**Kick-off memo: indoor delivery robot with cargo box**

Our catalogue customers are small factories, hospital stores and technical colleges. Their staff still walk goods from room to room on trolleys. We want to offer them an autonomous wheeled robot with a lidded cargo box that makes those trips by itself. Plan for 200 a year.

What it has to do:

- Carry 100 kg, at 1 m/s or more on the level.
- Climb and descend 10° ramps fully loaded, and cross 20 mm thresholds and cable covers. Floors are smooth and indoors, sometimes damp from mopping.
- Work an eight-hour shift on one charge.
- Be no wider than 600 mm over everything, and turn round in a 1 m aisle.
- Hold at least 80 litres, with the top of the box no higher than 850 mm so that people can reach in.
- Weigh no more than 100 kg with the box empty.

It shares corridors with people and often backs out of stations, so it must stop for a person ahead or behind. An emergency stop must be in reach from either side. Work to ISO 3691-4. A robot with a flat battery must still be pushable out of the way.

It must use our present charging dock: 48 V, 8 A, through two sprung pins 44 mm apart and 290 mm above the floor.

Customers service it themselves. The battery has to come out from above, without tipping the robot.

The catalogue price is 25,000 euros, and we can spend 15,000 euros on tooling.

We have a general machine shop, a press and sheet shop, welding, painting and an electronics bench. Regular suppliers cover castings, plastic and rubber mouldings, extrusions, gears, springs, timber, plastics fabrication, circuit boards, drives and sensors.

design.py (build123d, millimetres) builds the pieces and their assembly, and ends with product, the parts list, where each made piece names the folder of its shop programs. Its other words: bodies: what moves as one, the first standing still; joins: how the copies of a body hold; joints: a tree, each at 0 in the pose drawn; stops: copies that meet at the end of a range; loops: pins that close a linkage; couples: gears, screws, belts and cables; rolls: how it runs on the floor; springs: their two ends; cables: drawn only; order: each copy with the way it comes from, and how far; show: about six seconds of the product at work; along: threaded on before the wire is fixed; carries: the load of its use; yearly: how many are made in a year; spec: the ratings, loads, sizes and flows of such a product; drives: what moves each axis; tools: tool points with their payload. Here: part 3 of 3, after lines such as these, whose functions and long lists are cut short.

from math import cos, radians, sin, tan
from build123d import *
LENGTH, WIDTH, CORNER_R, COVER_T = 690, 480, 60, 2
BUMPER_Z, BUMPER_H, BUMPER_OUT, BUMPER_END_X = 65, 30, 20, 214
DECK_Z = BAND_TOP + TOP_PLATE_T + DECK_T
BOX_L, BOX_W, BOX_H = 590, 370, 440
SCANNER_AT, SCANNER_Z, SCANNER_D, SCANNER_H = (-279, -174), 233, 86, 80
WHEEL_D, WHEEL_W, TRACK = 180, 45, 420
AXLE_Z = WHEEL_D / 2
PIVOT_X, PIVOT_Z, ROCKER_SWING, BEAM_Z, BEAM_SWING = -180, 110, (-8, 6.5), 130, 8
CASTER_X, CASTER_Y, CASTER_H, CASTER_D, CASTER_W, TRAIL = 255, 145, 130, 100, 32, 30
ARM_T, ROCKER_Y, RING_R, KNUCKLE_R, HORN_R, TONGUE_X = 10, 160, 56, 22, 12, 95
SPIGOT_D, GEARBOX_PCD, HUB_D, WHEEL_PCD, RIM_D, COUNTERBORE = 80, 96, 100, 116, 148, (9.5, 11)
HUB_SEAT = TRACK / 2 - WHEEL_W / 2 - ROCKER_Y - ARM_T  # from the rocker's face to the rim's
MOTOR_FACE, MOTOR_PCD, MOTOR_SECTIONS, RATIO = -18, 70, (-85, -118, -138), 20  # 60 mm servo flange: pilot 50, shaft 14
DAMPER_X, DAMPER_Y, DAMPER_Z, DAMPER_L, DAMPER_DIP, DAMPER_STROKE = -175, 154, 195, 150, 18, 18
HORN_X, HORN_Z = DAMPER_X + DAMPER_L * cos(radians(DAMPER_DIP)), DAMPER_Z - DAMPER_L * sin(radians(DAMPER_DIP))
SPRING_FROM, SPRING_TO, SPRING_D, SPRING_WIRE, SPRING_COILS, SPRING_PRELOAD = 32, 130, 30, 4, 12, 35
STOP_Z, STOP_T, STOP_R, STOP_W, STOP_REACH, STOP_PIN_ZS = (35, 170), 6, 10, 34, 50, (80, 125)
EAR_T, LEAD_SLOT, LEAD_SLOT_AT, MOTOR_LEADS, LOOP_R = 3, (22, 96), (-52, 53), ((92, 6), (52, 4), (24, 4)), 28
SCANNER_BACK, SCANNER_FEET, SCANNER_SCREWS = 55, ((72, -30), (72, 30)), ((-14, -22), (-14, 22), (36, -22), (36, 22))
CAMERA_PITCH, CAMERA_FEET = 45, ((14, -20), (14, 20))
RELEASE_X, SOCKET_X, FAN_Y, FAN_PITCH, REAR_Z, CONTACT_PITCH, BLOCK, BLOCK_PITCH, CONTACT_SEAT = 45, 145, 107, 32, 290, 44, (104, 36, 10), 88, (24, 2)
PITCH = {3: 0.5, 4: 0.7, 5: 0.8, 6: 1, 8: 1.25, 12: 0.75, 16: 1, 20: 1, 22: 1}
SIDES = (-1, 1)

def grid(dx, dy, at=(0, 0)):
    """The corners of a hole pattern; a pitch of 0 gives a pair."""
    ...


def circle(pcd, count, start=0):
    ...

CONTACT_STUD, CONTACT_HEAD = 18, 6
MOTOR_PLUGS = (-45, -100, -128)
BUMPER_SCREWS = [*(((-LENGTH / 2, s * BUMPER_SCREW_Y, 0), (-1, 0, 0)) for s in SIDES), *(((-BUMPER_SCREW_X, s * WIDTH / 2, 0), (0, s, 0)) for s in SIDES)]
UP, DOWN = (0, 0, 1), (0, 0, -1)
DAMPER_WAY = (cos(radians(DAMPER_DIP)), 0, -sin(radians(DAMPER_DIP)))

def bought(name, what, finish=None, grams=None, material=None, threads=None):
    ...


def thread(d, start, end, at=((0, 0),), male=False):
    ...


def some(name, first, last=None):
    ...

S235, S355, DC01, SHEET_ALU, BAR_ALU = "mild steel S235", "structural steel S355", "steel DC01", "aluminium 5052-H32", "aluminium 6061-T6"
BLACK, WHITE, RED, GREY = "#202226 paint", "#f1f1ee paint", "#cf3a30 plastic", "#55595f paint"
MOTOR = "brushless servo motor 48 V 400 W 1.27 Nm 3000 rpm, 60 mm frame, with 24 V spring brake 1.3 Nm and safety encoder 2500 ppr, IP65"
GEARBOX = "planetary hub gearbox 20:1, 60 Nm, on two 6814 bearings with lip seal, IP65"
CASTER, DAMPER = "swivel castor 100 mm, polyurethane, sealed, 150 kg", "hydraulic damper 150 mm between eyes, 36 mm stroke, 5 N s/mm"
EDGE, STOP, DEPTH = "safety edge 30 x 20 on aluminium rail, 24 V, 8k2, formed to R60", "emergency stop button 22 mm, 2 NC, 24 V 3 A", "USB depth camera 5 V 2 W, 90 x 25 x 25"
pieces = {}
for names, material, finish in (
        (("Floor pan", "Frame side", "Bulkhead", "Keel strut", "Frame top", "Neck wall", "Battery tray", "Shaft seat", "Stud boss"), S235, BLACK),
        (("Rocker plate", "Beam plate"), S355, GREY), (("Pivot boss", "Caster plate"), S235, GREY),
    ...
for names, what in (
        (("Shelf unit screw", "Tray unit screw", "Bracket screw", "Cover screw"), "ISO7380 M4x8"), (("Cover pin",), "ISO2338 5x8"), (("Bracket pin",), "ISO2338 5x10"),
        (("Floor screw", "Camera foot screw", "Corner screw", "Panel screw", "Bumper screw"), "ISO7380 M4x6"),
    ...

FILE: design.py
for row in (
        ("Black panel screw", "ISO7380 M4x6", "blackened steel"),
        ("Bush", "flanged plain bush 20 x 23 x 16.5, PTFE-lined bronze", "bronze", 16, "phosphor bronze"),
        ("Thrust washer", "shim washer DIN 988 20 x 28 x 1.5", "steel", 3.5, "spring steel"),
        ("Box washer", "washer ISO 7093 8.4 x 24 x 2", "zinc steel", 6, S235),
        ("Buffer", "polyurethane buffer 20 x 15, 90 Shore A, with M6 x 6 stud", "black rubber", 12, "TPU", thread(6, 0, -STOP_T, male=True)),
        ("Keel grommet", "rubber grommet 16 x 4", "black rubber", 1, "rubber EPDM"),
        ("Top grommet", "rubber grommet 16 x 3", "black rubber", 1, "rubber EPDM"),
        ("Lead grommet", "split rubber cable grommet 96 x 22, for three leads", "black rubber", 14, "rubber EPDM"),
        ("Deck nut", "self-clinching nut M8", "zinc steel", 4, S235, thread(8, 5.5, -1.4)),
        ("Damper screw", "shoulder screw ISO 7379 8 x 12, M6", "blackened steel", 12, "alloy steel 42CrMo4", thread(6, 0, -11, male=True)),
        ("Damper body", DAMPER, "blackened steel", 130, "steel C45", thread(20, 12, 45, male=True)),
        ("Damper rod", DAMPER, "chrome", 60, "steel C45"),
        ("Spring collar", "self-locking ring M20 x 1, 32 x 6", "blackened steel", 22, "steel C45", thread(20, SPRING_FROM - 6, SPRING_FROM)),
        ("Caster mount", CASTER, "zinc steel", 330, S235), ("Caster fork", CASTER, "zinc steel", 370, S235), ("Caster wheel", CASTER, "#3c3f44 plastic", 300, "PA6"),
        ("Gearbox spindle", GEARBOX, "blackened steel", 1700, "steel C45", thread(6, 0, 9, circle(GEARBOX_PCD, 6, 30)) + thread(5, MOTOR_FACE, MOTOR_FACE + 12, circle(MOTOR_PCD, 4, 45))),
        ("Gearbox hub", GEARBOX, "blackened steel", 1250, "steel C45", thread(5, HUB_SEAT, 10, circle(WHEEL_PCD, 8))),
        ("Gearbox sun shaft", GEARBOX, "steel", 160, "case-hardening steel 16MnCr5"),
        ("Hub bearing inner ring", GEARBOX, "steel", 65, "bearing steel 100Cr6"), ("Hub bearing outer ring", GEARBOX, "steel", 75, "bearing steel 100Cr6"),
        ("Hub lip seal", GEARBOX, "black rubber", 30, "rubber NBR"),
        ("Motor stator", MOTOR, BLACK, 950, BAR_ALU), ("Motor rotor", MOTOR, "steel", 420, "steel C45"), ("Motor brake", MOTOR, GREY, 450, S235), ("Motor encoder", MOTOR, "black plastic", 80, "PBT-GF30"),
        ("Battery", "LiFePO4 battery 48 V 30 Ah 1440 Wh, 60 A, with BMS protection, thermistor, fuse, diode-blocked charge port and two carrying handles", "#2d5fa8 paint", 14000, DC01),
        ("Servo driver", "two-channel servo driver 48 V, 20 A rated and 30 A peak a motor, CAN, two-channel STO, stop input, passive encoder loop-through, brake chopper", GREY, 450, BAR_ALU),
        ("Contactor", "DC contactor 48 V 100 A, 24 V coil, mirror contact", "black plastic", 190, "PBT-GF30"),
        ("Converter 24 V", "DC-DC converter 48 V to 24 V 10 A", "aluminium", 290, BAR_ALU), ("Converter 12 V", "DC-DC converter 48 V to 12 V 10 A", "aluminium", 290, BAR_ALU),
        ("Braking resistor", "braking resistor 5 ohm, aluminium-housed, with thermal cut-out", "#c9a23c paint", 160, BAR_ALU),
        ("Precharge resistor", "wirewound resistor 47 ohm 25 W, aluminium-housed", "#c9a23c paint", 25, BAR_ALU),
        ("Reserve battery", "NiMH buffer pack 24 V 0.7 Ah, with trickle charger and fuse", "black plastic", 290, "ABS"),
        ("Inertial unit", "inertial sensor, USB 5 V", "#d8741c paint", 40, BAR_ALU), ("Cliff sensor", "optical distance sensor 24 V", "black plastic", 20, "ABS"),
        ("Computer", "fanless computer 12 V 25 W, dual-band wireless, CAN", GREY, 950, BAR_ALU),
        ("Safety controller", "safety controller 24 V 4 W, two-channel, with speed monitor for two encoders and 2 A safe outputs", "#e6c21e plastic", 330, "PC"),
        ("Network switch", "Ethernet switch, 5 ports, 24 V 3 W", "#2b4a78 paint", 250, DC01),
        ("Scanner", "safety laser scanner 275 degrees, with switched fields, 24 V 4 W", "#15161a plastic", 670, "PC", thread(5, SCANNER_H, SCANNER_H - 8, SCANNER_SCREWS)),
        ("Depth camera", DEPTH, "#17181b plastic", 70, BAR_ALU, thread(3, 0, 5, grid(CAMERA_PITCH, 0))), ("Camera lens", DEPTH, "#8a8d94 plastic", 0.1, "PC"),
        ("Antenna", "stub antenna 2.4 and 5 GHz, M12", "#2a1c1c plastic", 12, "ABS", thread(12, 0, -12, male=True)),
        ("White button", "push button 12 mm, white lamp 24 V", "white plastic", 8, "PC", thread(12, 0, -12, male=True)),
        ("Green button", "push button 12 mm, green lamp 24 V", "#1fb874 plastic", 8, "PC", thread(12, 0, -12, male=True)),
        ("Power button", "push button 16 mm, blue lamp 24 V", "#a9bce0 plastic", 14, "PC", thread(16, 0, -12, male=True)),
        ("Stop button", STOP, "#ecd9a0 plastic", 30, "PA6", thread(22, 0, -12, male=True)), ("Stop mushroom", STOP, "#a51d18 plastic", 8, "PA6"),
        ("Main switch", "rotary main switch 60 V DC 40 A, 22 mm bush", "black plastic", 90, "PA6", thread(22, 0, 8, male=True)), ("Switch knob", "push-on bar knob, 6 mm D bore with spring clip", "#121316 plastic", 9, "PA6"),
        ("Release button", "hold-to-run push button 22 mm with guard collar, 2 changeover and 1 NC, 24 V 3 A", "#2456b8 plastic", 35, "PA6", thread(22, 0, -12, male=True)),
        ("Service socket", "RJ45 panel socket with cap, 22 mm", "black plastic", 20, "PA6", thread(22, 0, -12, male=True)),
        ("Small panel nut", "panel nut M12 x 0.75", "nickel", 1.5, "brass C360", thread(12, 0, 2.5)), ("Button nut", "panel nut M16 x 1", "nickel", 3, "brass C360", thread(16, 0, 3)),
        ("Panel ring", "knurled locking ring M22 x 1", "black plastic", 2, "PA6", thread(22, 0, 4)),
        ("Fan", "fan 40 x 10, 24 V 1.5 W, with M3 inserts", "black plastic", 18, "PBT-GF30", thread(3, 0, -10, grid(FAN_PITCH, FAN_PITCH))),
        ("Ring lug", "ring terminal M6, 4 mm2", "tin", 1, "copper"),
        ("Bumper", EDGE, "#303136 rubber", 380, "rubber EPDM"),
        ("Bumper rail", EDGE, "aluminium", 200, "aluminium 6063-T6", [{"male": False, "d": 4, "pitch": PITCH[4], "from": list(at), "to": list(Vector(at) + Vector(way) * 6)} for at, way in BUMPER_SCREWS])):
    pieces |= bought(*row)
pieces["Charge contact"]["threads"] = thread(6, -4, -CONTACT_STUD, male=True)

HANDS, CORNERS = ("left", "right"), ("front left", "front right", "rear left", "rear right")
bodies, joints, couples, loops, stops, springs, drives, joins = {"frame": ["Floor pan-1"]}, [], [], [], [], [], [], []


def each(k, *names):
    """The copies that belong to unit k (from 1); a name may come with how many each unit has."""
    return [c for n in names for name, count in [n if isinstance(n, tuple) else (n, 1)] for c in some(name, (k - 1) * count + 1, k * count)]


def hinge(name, on_body, at, axis, **more):
    return {"name": name, "type": "hinge", "on": on_body, "moves": name, "at": list(at), "axis": list(axis), **more}


def caster_seat(k):
    return each(k, "Caster plate", "Caster mount", ("Caster screw", 4))


X, Y = (1, 0, 0), (0, 1, 0)
for k, (s, hand) in enumerate(zip(SIDES, HANDS), 1):
    arm, wheel, rotor, case, rod = (f"{hand} {part}" for part in ("rocker", "wheel", "rotor", "damper", "damper rod"))
    axle, eye = (0, s * TRACK / 2, AXLE_Z), (DAMPER_X, s * DAMPER_Y, DAMPER_Z)
    spring_from, spring_to = (list(Vector(eye) + Vector(DAMPER_WAY) * along) for along in (SPRING_FROM, SPRING_TO))
    bodies[arm] = each(k, "Rocker plate", "Pivot boss", ("Bush", 2), "Gearbox spindle", ("Hub bearing inner ring", 2), ("Gearbox screw", 6), "Motor stator", "Motor brake", "Motor encoder", ("Motor screw", 4)) + caster_seat(k) + some("Damper screw", 2 * k - 1)
    bodies[wheel] = each(k, "Gearbox hub", ("Hub bearing outer ring", 2), "Hub lip seal", "Wheel rim", "Tread", ("Wheel screw", 8))
    bodies[rotor], bodies[case], bodies[rod] = each(k, "Motor rotor", "Gearbox sun shaft"), each(k, "Damper body", "Spring collar", "Damper spring"), each(k, "Damper rod")
    joints += [hinge(arm, "frame", (PIVOT_X, s * ROCKER_Y, PIVOT_Z), Y, range=list(ROCKER_SWING), holds_by="load"),
               hinge(wheel, arm, axle, Y), hinge(rotor, arm, (0, s * 100, AXLE_Z), Y), hinge(case, "frame", eye, Y),
               {"name": rod, "type": "slide", "on": case, "moves": rod, "at": list(eye), "axis": list(DAMPER_WAY)}]
    loops.append({"between": [rod, arm], "at": [HORN_X, s * DAMPER_Y, HORN_Z], "axis": list(Y)})
    couples.append({"follows": rotor, "drive": wheel, "ratio": -RATIO, "between": each(k, "Gearbox sun shaft", "Gearbox hub"), "unit": True})
    stops += [{"joint": arm, "at": at, "between": [f"Rocker plate-{k}", buffer_copy]} for at, buffer_copy in zip(ROCKER_SWING[::-1], each(k, ("Buffer", 2)))]
    springs.append({"copy": f"Damper spring-{k}", "from": [case, spring_from], "to": [rod, spring_to]})
    # 1.27 N m x 20 x 0.9; the driver holds the peak to 25 A, within the gearbox's 60 N m; 127 rpm is 1.2 m/s.
    # A 10 degree climb with the full load takes 16 N m a wheel, and 20 while speeding up at 0.5 m/s2
    drives.append({"joint": wheel, "by": each(k, "Motor stator", "Motor rotor"), "rated": 22, "peak": 57, "speed": 760, "brake": True})
    joins += [[f"Tread-{k}", f"Wheel rim-{k}", "overmould"], [f"Rocker plate-{k}", f"Pivot boss-{k}", "weld"], [f"Rocker plate-{k}", f"Caster plate-{k}", "weld"]]
bodies["swing beam"] = ["Beam plate-1", *each(3, "Pivot boss", ("Bush", 2)), *caster_seat(3), *caster_seat(4)]
joints.append(hinge("swing beam", "frame", (CASTER_X, 0, BEAM_Z), X, range=[-BEAM_SWING, BEAM_SWING], holds_by="load"))
stops += [{"joint": "swing beam", "at": s * BEAM_SWING, "between": ["Beam plate-1", f"Buffer-{k}"]} for s, k in zip(SIDES, (5, 6))]
for k, (corner, carrier, (x, y)) in enumerate(zip(CORNERS, ("left rocker", "right rocker", "swing beam", "swing beam"), grid(2 * CASTER_X, 2 * CASTER_Y)), 1):
    bodies[f"{corner} swivel"], bodies[f"{corner} caster"] = some("Caster fork", k), some("Caster wheel", k)
    joints += [hinge(f"{corner} swivel", carrier, (x, y, CASTER_H - 15), UP), hinge(f"{corner} caster", f"{corner} swivel", (x + TRAIL, y, CASTER_D / 2), Y)]

# Steel is MAG stitch-welded, the end covers TIG, the box ultrasonically
for k in (1, 2):
    joins += [[f"{a}-{k}", b, "weld"] for a in ("Frame side", "Bulkhead", "Keel strut") for b in ("Floor pan-1", "Frame top-1")]
    joins += [[f"{a}-{k}", f"Frame side-{k}", "weld"] for a in ("Shaft seat", "Stud boss", "Stop bracket")] + [[f"Bulkhead-{k}", b, "weld"] for b in some("Frame side", 1, 2)]
    joins += [[f"Keel strut-{k}", f"Bulkhead-{k}", "weld"], [f"Neck wall-{k}", "Frame top-1", "weld"], [f"Stud boss-{k + 2}", "Frame top-1", "weld"], [f"Caster plate-{k + 2}", "Beam plate-1", "weld"], [f"End ledge-{k}", f"End wall-{k}", "weld"],
              [f"Box end-{k}", "Box body-1", "weld"], [f"Box grip-{k}", f"Box end-{k}", "weld"]]
joins += [["Shaft seat-3", "Bulkhead-2", "weld"], ["Shaft seat-4", "Keel strut-2", "weld"], ["Battery tray-1", "Floor pan-1", "weld"], ["Pivot boss-3", "Beam plate-1", "weld"],
          ["Battery mat-1", "Battery tray-1", "glue"], ["Strap pad-1", "Battery strap-1", "glue"], ["Switch knob-1", "Main switch-1", "press"], ["Box lid-1", "Box body-1", "rests"],
          *([b, f"Pivot boss-{k}", "press"] for k in (1, 2, 3) for b in each(k, ("Bush", 2))), *([c, "Box body-1", "weld"] for c in some("Corner guard", 1, 8)),
          *([c, "Power shelf-1", "press"] for c in some("Board standoff", 1, 4)), *([c, "Upper tray-1", "press"] for c in some("Board standoff", 5, 8) + some("Light standoff", 1, 8)),
          *([c, "Upper tray-1", "glue"] for c in some("Light lens", 1, 4)), *([c, "Deck-1", "press"] for c in some("Deck nut", 1, 4)),
          *([c, "Floor pan-1", "press"] for c in some("Cover pin", 1, 12)), *([c, f"Frame side-{k}", "press"] for k in (1, 2) for c in each(k, ("Bracket pin", 2)))]
for name, count, sheet in (("Lip nut", 8, "Frame top-1"), ("Frame nut", 6, "Frame top-1"), ("Shelf nut", 10, "Power shelf-1"), ("Tray nut", 28, "Upper tray-1"), ("Wall nut", 18, "Upper tray-1")):
    joins += [[c, sheet, "press"] for c in some(name, 1, count)]
joins += [[c, sheet, "press"] for k, sheet in enumerate(("Scanner corner-1", "Antenna corner-1", "Scanner corner-2", "Antenna corner-2"), 1) for c in each(k, ("Corner nut", 2))]


def put(names, way=None, travel=30):
    step = {"put": [names] if isinstance(names, str) else names}
    return step | {"from": list(way), "travel": travel} if way else step


def group(name, way, travel, *steps):
    return [{"group": name, "steps": [s for step in steps for s in (step if isinstance(step, list) else [step])]}, put("@" + name, way, travel)]


def from_above(names, inward, *first):
    """Lowered into the tray, then moved out to a wall."""
    return {"put": names, "path": [*first, [22 * v for v in inward], [0, 0, 70]]}


def minus(way):
    return tuple(-v for v in way)


def caster_steps(k):
    return [put(each(k, "Caster mount", "Caster fork", "Caster wheel"), DOWN, 140), put(each(k, ("Caster screw", 4)), DOWN, 130)]


def bush_steps(k, out):
    return [put(c, way, 30) for c, way in zip(each(k, ("Bush", 2)), (minus(out), out))]


def cap_steps(k, out):
    return [put(f"Thrust washer-{2 * k}", out), put(f"End cap-{k}", out), put(f"Cap screw-{k}", out)]


LEFT, FRONT = minus(Y), minus(X)
INWARD = (Y, LEFT, X, FRONT)  # from the left, right, front and rear wall
# Screws of the running gear, the set screws and the buffers' studs go in with medium threadlocker
order = [put("Floor pan-1"), put("Battery tray-1", UP, 50)]
for k, out in enumerate((LEFT, Y), 1):
    order += group(f"side {k}", UP, 60, put(f"Frame side-{k}"), put(f"Shaft seat-{k}", minus(out)), put(each(k, ("Bracket pin", 2)), out), put(each(k, "Stud boss", "Stop bracket"), out))
order += [put("Bulkhead-1", UP, 200), *group("rear bulkhead", UP, 200, put("Bulkhead-2"), put("Shaft seat-3", X)),
          put("Keel strut-1", UP, 200), *group("rear strut", UP, 200, put("Keel strut-2"), put("Shaft seat-4", FRONT)),
          *group("frame top", UP, 60, put("Frame top-1"), put(some("Frame nut", 1, 6), DOWN, 10), *(put(each(k, ("Lip nut", 2)), way, 10) for k, way in enumerate(INWARD, 1)),
                 put(some("Stud boss", 3, 4), DOWN), put("Neck wall-1", UP, 40), put("Neck wall-2", UP, 40)),
          put(some("Cover pin", 1, 12), UP, 10), put(some("Post", 1, 4), UP, 50), put(some("Post screw", 1, 4), DOWN, 40),
          put(some("Top grommet", 1, 2), UP, 50), put("Keel grommet-1", FRONT, 20), put("Keel grommet-2", X, 20)]
for k, out in enumerate((LEFT, Y), 1):
    order += [{"put": [c], "path": [[0, 0, z], [0, 100 * out[1], 0]]} for c, z in zip(each(k, ("Buffer", 2)), (15, -15))]
order += [put(some("Buffer", 5, 6), DOWN, 30), put(["Converter 24 V-1", "Converter 12 V-1", "Braking resistor-1"], UP, 240),
          *({"put": [c], "path": [[0, 0, 40], [0, 200, 0]]} for c in some("Cliff sensor", 1, 2)), put(some("Floor screw", 1, 6), UP, 240), *({"put": each(k, ("Floor screw", 2)), "path": [[0, 0, 40], [0, 200, 0]]} for k in (4, 5)),
          put("Rocker shaft-1", Y, 420), put("Tail pin-1", X, 200), put(some("Set screw", 1, 2), FRONT), put(some("Set screw", 3, 4), Y)]
# A spring's collar is run back to pin the damper to the frame, and then set
for k, (out, hand) in enumerate(zip((LEFT, Y), HANDS), 1):
    inward = minus(out)
    order += [put(f"Thrust washer-{2 * k - 1}", out, 120), *group(
        f"{hand} rocker", out, 260, put(f"Rocker plate-{k}"), put(f"Pivot boss-{k}", inward), put(f"Caster plate-{k}", DOWN), bush_steps(k, out), caster_steps(k),
        put(each(k, "Gearbox spindle", "Gearbox hub", "Gearbox sun shaft", ("Hub bearing inner ring", 2), ("Hub bearing outer ring", 2), "Hub lip seal"), out, 40), put(each(k, ("Gearbox screw", 6)), inward),
        put(each(k, "Motor stator", "Motor rotor", "Motor brake", "Motor encoder"), inward, 60), put(each(k, ("Motor screw", 4)), inward, 160),
        group(f"{hand} damper", inward, 40, put(each(k, "Damper body", "Damper rod")), put(f"Damper spring-{k}", minus(DAMPER_WAY), 150), put(f"Spring collar-{k}", minus(DAMPER_WAY), 50)),
        put(f"Damper screw-{2 * k - 1}", inward)),
        *cap_steps(k, out), put(f"Damper screw-{2 * k}", out, 90),
        *group(f"{hand} wheel", out, 80, put(f"Wheel rim-{k}"), {"put": [f"Tread-{k}"], "in_place": "poured"}), put(each(k, ("Wheel screw", 8)), out, 60)]
order += [put("Thrust washer-5", X, 130),
          *group("swing beam", X, 180, put("Beam plate-1"), put("Pivot boss-3", FRONT), put(some("Caster plate", 3, 4), DOWN), bush_steps(3, X), caster_steps(3), caster_steps(4)), *cap_steps(3, X),
          # The leads of motors, brakes, encoders, converters and braking resistor are plugged in now, through the open frame top. Their free ends
          # are drawn up through the shelf's slots and past its edges, and the split grommets close round them; they all unplug above the shelf
          *group("power shelf", UP, 130, put("Power shelf-1"), put(some("Board standoff", 1, 4) + some("Shelf nut", 1, 10), DOWN),
                 put(["Servo driver-1", "Precharge resistor-1", *some("Contactor", 1, 2)], UP, 80),
                 put(some("Shelf unit screw", 1, 10), UP, 80), put("Power board-1", UP, 80), put(some("Board screw", 1, 4), UP, 80)), put(some("Shelf screw", 1, 4), UP, 50),
          put(some("Lead grommet", 1, 2), UP, 70),
          put("Battery mat-1", UP, 240), put("Battery-1", UP, 240), *group("strap", UP, 90, put("Battery strap-1"), put("Strap pad-1", DOWN, 80)), put(some("Strap screw", 1, 2), UP, 90),
          *group("upper tray", UP, 90, put("Upper tray-1"), put(some("Board standoff", 5, 8) + some("Light standoff", 1, 8), DOWN), put(some("Tray nut", 1, 20), DOWN),
                 *(from_above(some("Tray nut", *span), way, [0, 0, -8]) for span, way in zip(((21, 23), (25, 27), (24,), (28,)), INWARD)),
                 *(from_above(some("Wall nut", *span), way) for span, way in zip(((1, 6), (7, 12), (13, 14), (15, 16), (17,), (18,)), (*INWARD, X, FRONT))),
                 put(some("Light lens", 1, 4), DOWN),
                 put(["Control board-1", *some("Light board", 1, 4)], UP, 70), put(some("Board screw", 5, 8) + some("Light screw", 1, 8), UP, 70),
                 put(["Computer-1", "Safety controller-1", "Network switch-1", "Inertial unit-1", "Reserve battery-1"], UP, 70), put(some("Tray unit screw", 1, 14), UP, 70)),
          *group("camera", UP, 70, put("Camera bracket-1"), put(["Depth camera-1", *some("Camera lens", 1, 2)], FRONT), put(some("Camera screw", 1, 2), X))]
for k, s in enumerate((1, -1), 1):
    order += [*group(f"scanner {k}", UP, 100, put(f"Scanner-{k}"), put(f"Scanner bracket-{k}", UP, 60), put(each(k, ("Scanner screw", 4)), UP)),
              *group(f"scanner corner {k}", (-s, -s, 0), 60, put(f"Scanner corner-{k}"), put(each(2 * k - 1, ("Corner nut", 2)), DOWN, 10)),
              *group(f"antenna corner {k}", (-s, s, 0), 60, put(f"Antenna corner-{k}"), put(each(2 * k, ("Corner nut", 2)), DOWN, 10), put(f"Antenna-{k}", (-s, s, 0)), put(f"Small panel nut-{6 + k}", (s, -s, 0)))]
order += [put(some("Bracket screw", 1, 4) + some("Camera foot screw", 1, 2) + some("Corner screw", 1, 8), UP, 70),
          *group("left panel", LEFT, 60, put("Left panel-1"), put("Main switch-1", Y), put("Panel ring-5", LEFT), put("Switch knob-1", LEFT),
                 put(some("White button", 1, 2) + some("Green button", 1, 2), LEFT, 40), put(some("Small panel nut", 1, 2) + some("Small panel nut", 5, 6), Y, 40),
                 put(each(1, "Stop button", "Stop mushroom"), LEFT, 50), put("Panel ring-1", Y, 50)), put(some("Panel screw", 1, 6), LEFT),
          *group("right panel", Y, 60, put("Right panel-1"), put(each(2, "Stop button", "Stop mushroom"), Y, 50), put(["Service socket-1", "Release button-1"], Y, 50),
                 put(some("Panel ring", 2, 4), LEFT, 50)), put(some("Panel screw", 7, 12), Y),
          *group("front panel", FRONT, 50, put("Front panel-1"), put([*some("White button", 3, 4), "Power button-1"], FRONT, 40), put([*some("Small panel nut", 3, 4), "Button nut-1"], X, 40)),
          put([*some("Panel screw", 13, 14), "Black panel screw-1"], FRONT),
          *group("rear panel", X, 50, put("Rear panel-1"), put(["Fan-1", "Contact block-1"], FRONT), put(some("Fan screw", 1, 4) + some("Block screw", 1, 2), X),
                 put(some("Charge contact", 1, 2), X), put(some("Stud nut", 1, 2), FRONT), put(some("Ring lug", 1, 2), FRONT), put(some("Contact nut", 1, 2), FRONT)), put([*some("Panel screw", 15, 16), "Black panel screw-2"], X)]

# The rest of the harness is laid and plugged in now, from above
for k, (out, end) in enumerate(((LEFT, FRONT), (Y, X)), 1):
    order += [{"put": [f"Side cover-{k}"], "path": [[0, 0, 7], [0, 120 * out[1], 0]]}, put(each(k, ("Cover screw", 2)), out),
              *group(f"end cover {k}", end, 200, put(f"End wall-{k}"), put(f"End ledge-{k}", UP), put(each(k, "Bumper", "Bumper rail"), end, 160),
                     put(some("Bumper screw", 4 * k - 3, 4 * k - 2), minus(end)), put(f"Bumper screw-{4 * k - 1}", minus(out)), put(f"Bumper screw-{4 * k}", out)), put(each(k + 2, ("Cover screw", 2)), end)]
order += [put("Top plate-1", UP), put(some("Top screw", 1, 8), UP),
          *group("deck", UP, 30, put("Deck-1"), put(some("Deck nut", 1, 4), DOWN)), put(some("Deck screw", 1, 4), UP, 40),
          *group("box", UP, 30, put("Box body-1"), *(group(f"box end {k}", way, 60, put(f"Box end-{k}"), put(f"Box grip-{k}", minus(way))) for k, way in ((1, FRONT), (2, X))),
                 *(put([f"Corner guard-{k}", f"Corner guard-{k + 4}"], way) for k, way in enumerate(((1, 1, 0), (-1, 1, 0), (-1, -1, 0), (1, -1, 0)), 1))),
          put(some("Load stop", 1, 2), UP, 450), put(some("Box washer", 1, 4), UP, 450), put(some("Box screw", 1, 4), UP, 450), put("Box lid-1", UP, 50)]


def lead(d, colour, *corners, plug=None):
    """A cable laid in the frame, bent round each corner. plug: (side, socket) on a motor, which it reaches by a free loop under the shelf."""
    points = [Vector(c) for c in corners]
    ways = [(b - a).normalized() for a, b in zip(points, points[1:])]
    through = [(points[0], ways[0])]
    for corner, a, b in zip(points[1:], ways, ways[1:]):
        back = 3.3 * d * tan(radians(a.get_angle(b)) / 2)
        through += [(corner - a * back, a), (corner + b * back, b)]
    through = [["frame", list(p), list(way)] for p, way in (*through, (points[-1], ways[-1]))]
    if plug:
        s, socket = plug
        loop = [["frame", list(points[0] - Vector(back, 0, down) * LOOP_R), list(way)] for back, down, way in ((1, 3, FRONT), (2, 2, UP), (1, 1, X))]
        through = [[f"{HANDS[s > 0]} rocker", [-12, s * (ROCKER_Y + ARM_T + MOTOR_FACE + MOTOR_PLUGS[socket]), AXLE_Z + 37], list(FRONT)], *loop, *through]
    return {"d": d, "finish": f"{colour} plastic", "through": through}


# Each lead runs straight for the length of its plug. None lies over the battery, its strap or the fuses, so these lift out.
# Rails
#   48 V, 60 A from the battery, through the main switch to the power board; 6 mm2 wire, XT60 plugs. The rear contacts charge it at 8 A.
#   48 V drives, fused 30 A: power board, two contactors in series, servo driver, braking resistor; 22 A at full power.
#     The precharge resistor bridges the second contactor, which closes 0.5 s after the first: the driver's 2200 uF fill with 1.2 A at most.
#   24 V, 10 A from its converter (fused 7.5 A at 48 V) to the control board, which feeds safety controller (1.5 A), network switch, driver logic, lamps and fan.
#   24 V, 0.7 Ah from the reserve battery, which the control board keeps charged, to the release button only.
#   12 V, 10 A from its converter (fused 7.5 A at 48 V) to the computer, whose USB ports feed camera and inertial unit.
# Loads and inputs
#   Motors, 10 A rated and 25 A peak: the driver's two channels, 4 x 1.5 mm2. Encoders: its two encoder inputs, and looped through to the safety controller's speed monitor.
#   Brakes, 24 V 0.3 A each: the safety controller's two-pole output, through the resting contacts of the release button. Driver and control board can't hold them open.
#   Stop buttons, bumpers, scanners, cliff sensors, the contactors' mirror contacts and the reset button: inputs of the safety controller, which also feeds the sensors.
#   Its other outputs hold one contactor coil each and the driver's two STO inputs, and pick the scanners' fields.
#   The other buttons: inputs of the control board. Their lamps, light boards and fan: its low-side outputs. CAN joins it to computer, driver and battery.
# Stops
#   Stop button or bumper: STO, brakes and both contactors drop at once. The reset button starts it again, but only if both mirror contacts have closed.
#   Scanner: the driver slows down at 1.5 m/s2 while the speed monitor watches. STO and brakes drop at standstill, or at once if the ramp is missed; the contactors stay closed.
#   The field follows speed and direction: 0.8 m ahead at 1.2 m/s, and a short one for docking, with which the monitor allows 0.3 m/s.
#   Ramps are zones in the map: it takes them square on, and the monitor allows 0.3 m/s there. A stop nose down with the full load needs a floor with a grip of 0.7.
#   Stairs and dock edges are barred in the map, and the camera watches the floor ahead. The cliff sensors are only a back-up,
#   for the 0.3 m/s that holds near such an edge: they lie 73 before the casters and drop STO and brakes, and from that speed it stops in 70.
#   While it is held, the release button puts the brakes on the reserve battery, so that a dead robot can be pushed; its third contact keeps STO on.
cables = [
    lead(4.5, "red", (31, -88, 274), (-78, -88, 274), (-78, -88, 242), (-78, -122, 242), (-78, -122, 294), (-79, -195, 293)),  # battery plus to main switch
    lead(4.5, "red", (-95, -195, 293), (-94, 32, 294), (-130, 32, 294), (-130, 68, 294), (-131, 68.6, 177.6)),  # main switch to power board
    lead(4.5, "black", (31, -72, 274), (-130, -72, 274), (-130, 62, 274), (-131, 61.4, 177.6)),  # battery minus to power board
    lead(4, "red", (324.5, -22, 281), (294, -22, 282), (294, -22, 316), (294, -128, 316), (-2, -128, 316), (-2, 54, 316), (-2, 54, 274), (31, 54, 274)),  # charge contact plus to battery
    lead(4, "black", (324.5, 22, 281), (294, 22, 282), (294, 22, 316), (174, 22, 316), (174, 128, 316), (-6, 128, 316), (-6, 128, 274), (-6, 66, 274), (31, 66, 274)),  # charge contact minus to battery
    lead(4.5, "red", (-79, 92.6, 177.6), (-78, 92, 248), (-78, 124, 248), (-18, 124, 248), (-18, 78, 248), (-18, 78, 226)),  # power board to first contactor
    lead(4.5, "red", (-18, 58, 226), (-18, 58, 248), (-18, -58, 248), (-18, -58, 226)),  # first to second contactor
    lead(4.5, "red", (-18, -78, 226), (-18, -78, 248), (-18, -110, 248), (-126, -110, 248), (-126, -68, 248), (-126, -68, 208)),  # second contactor to driver
    lead(4.5, "black", (-126, -28, 208), (-126, -28, 242), (-78, -28, 242), (-78, 86, 242), (-79, 85.4, 177.6)),  # driver's return to power board
    lead(2.5, "red", (-23, -58, 222), (-46, -58, 222), (-46, 0, 222), (-26, 0, 222), (-26, 0, 189)),  # inlet of the second contactor to precharge resistor
    lead(2.5, "red", (-23, -78, 222), (-36, -78, 222), (-36, -78, 242), (-36, 0, 242), (-10, 0, 242), (-10, 0, 189)),  # outlet of the second contactor to precharge resistor
    lead(4, "white", (-126, -48, 208), (-126, -48, 230), (-98, -48, 230), (-98, 0, 230), (-152, 0, 230), (-152, 0, 84), (-120, 0, 84), (-120, 0, 60)),  # driver to braking resistor
    lead(4, "red", (-79, 59, 177.6), (-78, 60, 220), (-78, 32, 220), (-152, 32, 220), (-152, 32, 94), (-152, 84, 94), (-120, 84, 94), (-120, 83, 70)),  # power board to 24 V converter
    lead(4, "red", (-79, 39, 177.6), (-78, 40, 216), (-78, -6, 216), (-152, -6, 216), (-152, -6, 94), (-152, -52, 94), (-120, -52, 94), (-120, -53, 70)),  # power board to 12 V converter
    lead(4, "yellow", (-120, 53, 70), (-120, 54, 94), (-120, 116, 94), (-120, 116, 242), (24, 116, 242), (24, 116, 304), (24, 144, 304), (23, 143, 271.6)),  # 24 V converter to control board
    lead(4, "yellow", (-120, -83, 70), (-120, -82, 94), (-120, -122, 94), (-120, -122, 234), (-120, -52, 234), (-120, -52, 282), (-175, -52, 282)),  # 12 V converter to computer
    lead(6, "orange", (-52, -92, 168), (-52, -92, 236), (-52, -132, 236), (-126, -132, 236), (-126, -84, 236), (-126, -84, 208), plug=(-1, 0)),  # left motor to driver
    lead(6, "orange", (-52, 92, 168), (-52, 92, 236), (-52, -12, 236), (-126, -12, 236), (-126, -12, 208), plug=(1, 0)),  # right motor to driver
    lead(4, "green", (-52, -24, 168), (-52, -24, 230), (-52, -86, 230), (-84, -86, 230), (-84, -86, 208), plug=(-1, 2)),  # left encoder to driver
    lead(4, "green", (-52, 24, 168), (-52, 24, 230), (-52, -10, 230), (-84, -10, 230), (-84, -10, 208), plug=(1, 2)),  # right encoder to driver
    lead(4, "green", (-84, -72, 208), (-84, -72, 236), (-10, -72, 236), (-10, -72, 268), (-10, -132, 268), (238, -132, 268), (238, -132, 296), (238, -50, 296)),  # left encoder, looped through, to safety controller
    lead(4, "green", (-84, -24, 208), (-84, -24, 230), (-24, -24, 230), (-24, -24, 268), (-24, -138, 268), (252, -138, 268), (252, -138, 296), (252, -50, 296)),  # right encoder, looped through, to safety controller
    lead(4, "yellow", (224, -50, 296), (224, -78, 296), (166, -78, 296), (166, -78, 242), (166, -128, 242), (-84, -128, 242), (-84, -56, 242), (-84, -56, 208)),  # safety controller to the driver's two STO inputs and its stop input
    lead(3, "yellow", (238, 50, 296), (238, 128, 296), (-6, 128, 296), (-6, 68, 296), (-6, 68, 222)),  # safety controller to first contactor's coil and mirror contact
    lead(3, "yellow", (266, -50, 296), (266, -128, 296), (266, -128, 268), (-6, -128, 268), (-6, -68, 268), (-6, -68, 222)),  # safety controller to second contactor's coil and mirror contact
    lead(4, "yellow", (210, 50, 296), (210, 74, 296), (162, 74, 296), (162, 74, 268), (162, 174, 268), (162, 174, 298), (-40, 174, 298), (-40, 195, 298)),  # safety controller's brake output to release button, and the button's third contact back
    lead(4, "black", (-52, -52, 168), (-52, -52, 208), (-80, -52, 208), (-80, -52, 288), (-40, -52, 288), (-40, 195, 288), plug=(-1, 1)),  # left brake to release button
    lead(4, "black", (-52, 52, 168), (-52, 52, 202), (-92, 52, 202), (-92, 52, 288), (-92, 126, 288), (-50, 126, 288), (-50, 195, 288), plug=(1, 1)),  # right brake to release button
    lead(3, "red", (-72, 146, 288), (-72, 146, 306), (-72, 122, 306), (-96, 122, 306), (-96, 122, 274), (-50, 122, 274), (-50, 122, 298), (-50, 195, 298)),  # reserve battery to release button
    lead(4, "yellow", (95, -199, 293), (96, -128, 294), (172, -128, 294), (172, -100, 294), (172, -100, 252), (172, -72, 252), (172, -72, 280), (210, -72, 280), (210, -50, 280)),  # left stop button to safety controller
    lead(4, "yellow", (-95, 199, 293), (-94, 166, 294), (2, 166, 294), (2, 132, 294), (168, 132, 294), (168, 132, 266), (168, 86, 266), (168, 86, 296), (224, 86, 296), (224, 50, 296)),  # right stop button to safety controller
    lead(3, "yellow", (155, -211, 283), (156, -76, 284), (156, -76, 308), (224, -76, 308), (224, -76, 280), (224, -50, 280)),  # lower green button, the reset, to safety controller
    lead(4, "yellow", (-214.7, -178.9, 302), (-179.6, -214, 302), (-152, -214, 302), (-152, -186, 302), (210, -186, 302), (210, -124, 302), (210, -124, 268), (210, -72, 268), (210, -72, 296), (210, -50, 296)),  # front scanner to safety controller: supply, outputs and field selection
    lead(4, "yellow", (214.7, 178.9, 302), (179.6, 214, 302), (156, 214, 302), (156, 186, 302), (156, 186, 268), (156, 72, 268), (252, 72, 268), (252, 72, 296), (252, 50, 296)),  # rear scanner to safety controller: supply, outputs and field selection
    lead(3, "black", (-345, 2, 65), (-202, 2, 65), (-202, -40, 65), (-202, -40, 230), (-202, -40, 252), (-148, -40, 252), (-148, -136, 252), (156, -136, 252), (156, -86, 252), (156, -86, 280), (238, -86, 280), (238, -50, 280)),  # front bumper to safety controller
    lead(3, "black", (345, -2, 65), (202, -2, 65), (202, 40, 65), (202, 40, 230), (202, 40, 256), (174, 40, 256), (174, 76, 256), (174, 76, 280), (224, 76, 280), (224, 50, 280)),  # rear bumper to safety controller
    lead(3, "grey", (-298, -2, 53), (-298, -2, 76), (-262, -2, 76), (-240, -2, 65), (-206, -2, 65), (-206, -40, 65), (-206, -40, 230), (-206, -40, 256), (-150, -40, 256), (-150, -98, 256), (32, -98, 256), (32, -98, 280), (32, -128, 280), (252, -128, 280), (252, -50, 280)),  # front cliff sensor to safety controller
    lead(3, "grey", (298, 2, 53), (298, 2, 76), (262, 2, 76), (240, 2, 65), (206, 2, 65), (206, 40, 65), (206, 40, 230), (206, 40, 252), (206, 80, 252), (174, 80, 252), (174, 80, 280), (238, 80, 280), (238, 50, 280)),  # rear cliff sensor to safety controller
    lead(4, "grey", (83, 143, 271.6), (84, 144, 316), (210, 144, 316), (210, 78, 316), (210, 78, 280), (210, 50, 280)),  # control board to safety controller: 24 V, and its status back
    lead(4, "violet", (38, 143, 271.6), (38, 144, 304), (38, 172, 304), (-84, 172, 304), (-84, 118, 304), (-84, 118, 248), (-84, -40, 248), (-84, -40, 208)),  # control board to driver: CAN and its logic's 24 V
    lead(3, "violet", (-2, 143, 271.6), (-2, 144, 302), (-2, 62, 302), (-2, 62, 258), (-2, 26, 258), (-2, 26, 282), (-175, 26, 282)),  # control board to computer
    lead(3, "violet", (62, 143, 271.6), (62, 144, 308), (6, 144, 308), (6, 96, 308), (6, 96, 274), (33, 96, 274)),  # control board to battery's management board
    lead(3, "grey", (51, 143, 271.6), (52, 144, 308), (52, 168, 308), (2, 168, 308), (2, -82, 308), (28, -82, 308), (28, -82, 278), (28, -140, 278)),  # control board to network switch
    lead(2.5, "grey", (10, 143, 271.6), (10, 144, 304), (-72, 144, 304), (-72, 170, 304), (-72, 170, 288)),  # control board to reserve battery's charger
    lead(4, "blue", (-214.7, -178.9, 284), (-179.6, -214, 284), (-152, -214, 284), (-152, -214, 314), (-36, -214, 314), (-36, -96, 314), (-36, -96, 278), (-36, -140, 278)),  # front scanner to network switch
    lead(4, "blue", (214.7, 178.9, 284), (179.6, 214, 284), (-36, 214, 284), (-36, 26, 284), (-36, 26, 246), (-36, -64, 246), (12, -64, 246), (12, -94, 246), (12, -94, 278), (12, -140, 278)),  # rear scanner to network switch
    lead(4, "blue", (-175, -32, 282), (-20, -32, 282), (-20, -32, 310), (-20, -96, 310), (-20, -96, 278), (-20, -140, 278)),  # computer to network switch
    lead(4, "blue", (-145, 205, 293), (-144, -38, 294), (-144, -38, 250), (-144, -92, 250), (-144, -92, 278), (-4, -92, 278), (-4, -140, 278)),  # service socket to network switch
    lead(4, "black", (-315, 38, 287), (-280, 38, 288), (-280, 38, 316), (-280, 8, 316), (-130, 8, 316), (-130, 8, 282), (-175, 8, 282)),  # depth camera to computer
    lead(3, "black", (-135, -152, 280), (-134, -152, 316), (-134, -12, 316), (-110, -12, 316), (-110, -12, 282), (-175, -12, 282)),  # inertial unit to computer
    lead(2.5, "black", (-301.2, 196.2, 294), (-289, 184, 294), (-274, 184, 294), (-274, 184, 316), (-274, 54, 316), (-148, 54, 316), (-148, 54, 282), (-175, 54, 282)),  # front antenna to computer
    lead(2.5, "black", (301.2, -196.2, 294), (289, -184, 294), (274, -184, 294), (274, -184, 316), (274, -204, 316), (-32, -204, 316), (-32, 22, 316), (-140, 22, 316), (-140, 42, 316), (-140, 42, 282), (-175, 42, 282)),  # rear antenna to computer
    lead(2.5, "grey", (97, 143, 271.6), (98, 144, 310), (98, 164, 310), (98, 164, 290), (156, 164, 290), (156, 52, 290), (300, 52, 290), (300, -106, 290), (328, -107, 290)),  # control board to fan
    lead(2.5, "green", (-13, 143, 271.6), (-12, 144, 300), (-12, 100, 300), (-168, 100, 300), (-168, -198, 300), (-168, -198, 269.6)),  # control board to front left light
    lead(2.5, "green", (-11, 199, 271.6), (-10, 200, 306), (-10, 220, 306), (-168, 220, 306), (-168, 198, 306), (-168, 198, 269.6)),  # control board to front right light
    lead(2.5, "green", (106, 143, 271.6), (106, 144, 312), (214, 144, 312), (214, -198, 312), (168, -198, 312), (168, -198, 269.6)),  # control board to rear left light
    lead(2.5, "green", (101, 199, 271.6), (102, 200, 300), (102, 178, 300), (168, 178, 300), (168, 198, 300), (168, 198, 269.6)),  # control board to rear right light
    lead(3, "grey", (31, 199, 271.6), (32, 200, 302), (32, 176, 302), (-296, 176, 302), (-296, 176, 276), (-296, 90, 276), (-296, 90, 300), (-316, 90, 300)),  # control board to power button
    lead(3, "grey", (3, 199, 271.6), (4, 200, 316), (-294, 200, 316), (-294, 116, 316), (-294, 116, 284), (-316, 116, 283)),  # control board to lower front button
    lead(3, "grey", (17, 199, 271.6), (18, 200, 306), (18, 176, 306), (-296, 176, 306), (-296, 116, 306), (-316, 116, 306)),  # control board to upper front button
    lead(3, "grey", (45, 199, 271.6), (46, 200, 316), (46, 138, 316), (-10, 138, 316), (-10, -190, 316), (112, -190, 316), (112, -190, 284), (136, -190, 284), (135, -211, 283)),  # control board to lower white side button
    lead(3, "grey", (59, 199, 271.6), (60, 200, 316), (60, 134, 316), (-6, 134, 316), (-6, -166, 316), (136, -166, 316), (136, -166, 282), (136, -190, 282), (136, -190, 306), (135, -211, 306)),  # control board to upper white side button
    lead(3, "grey", (73, 199, 271.6), (74, 200, 306), (74, 140, 306), (10, 140, 306), (10, -36, 306), (36, -36, 306), (36, -186, 306), (156, -186, 306), (155, -211, 306)),  # control board to upper green button
]

PAYLOAD = 100
product = {
    "name": "Low transport robot with cargo box",
    "yearly": 200,
    "pieces": pieces, "bodies": bodies, "joins": joins, "joints": joints, "stops": stops, "loops": loops, "couples": couples, "springs": springs, "drives": drives,
    "rolls": {"along": list(FRONT), "wheels": [*([f"{hand} wheel", f"Tread-{k}"] for k, hand in enumerate(HANDS, 1)), *([f"{corner} caster", f"Caster wheel-{k}"] for k, corner in enumerate(CORNERS, 1))]},
    "tools": [{"on": "Deck-1", "at": [0, 0, DECK_Z], "payload_kg": PAYLOAD}],
    "carries": [{"on": ["Deck-1"], "newtons": 9.81 * PAYLOAD}],
    "cables": cables,
    "order": order,
    "show": [{"light": True, "seconds": 0.4}, {"move": {"roll": 900}, "seconds": 2.4},
             {"move": {"roll": 800, **{f"{corner} swivel": 180 for corner in CORNERS}}, "seconds": 1}, {"move": {"roll": 0}, "seconds": 2.2}],
    "spec": {"grams": 84000, "size": [LENGTH + 2 * BUMPER_OUT, WIDTH + 2 * BUMPER_OUT, DECK_Z + BOX_H], "volts": 48, "run_hours": 8},
}
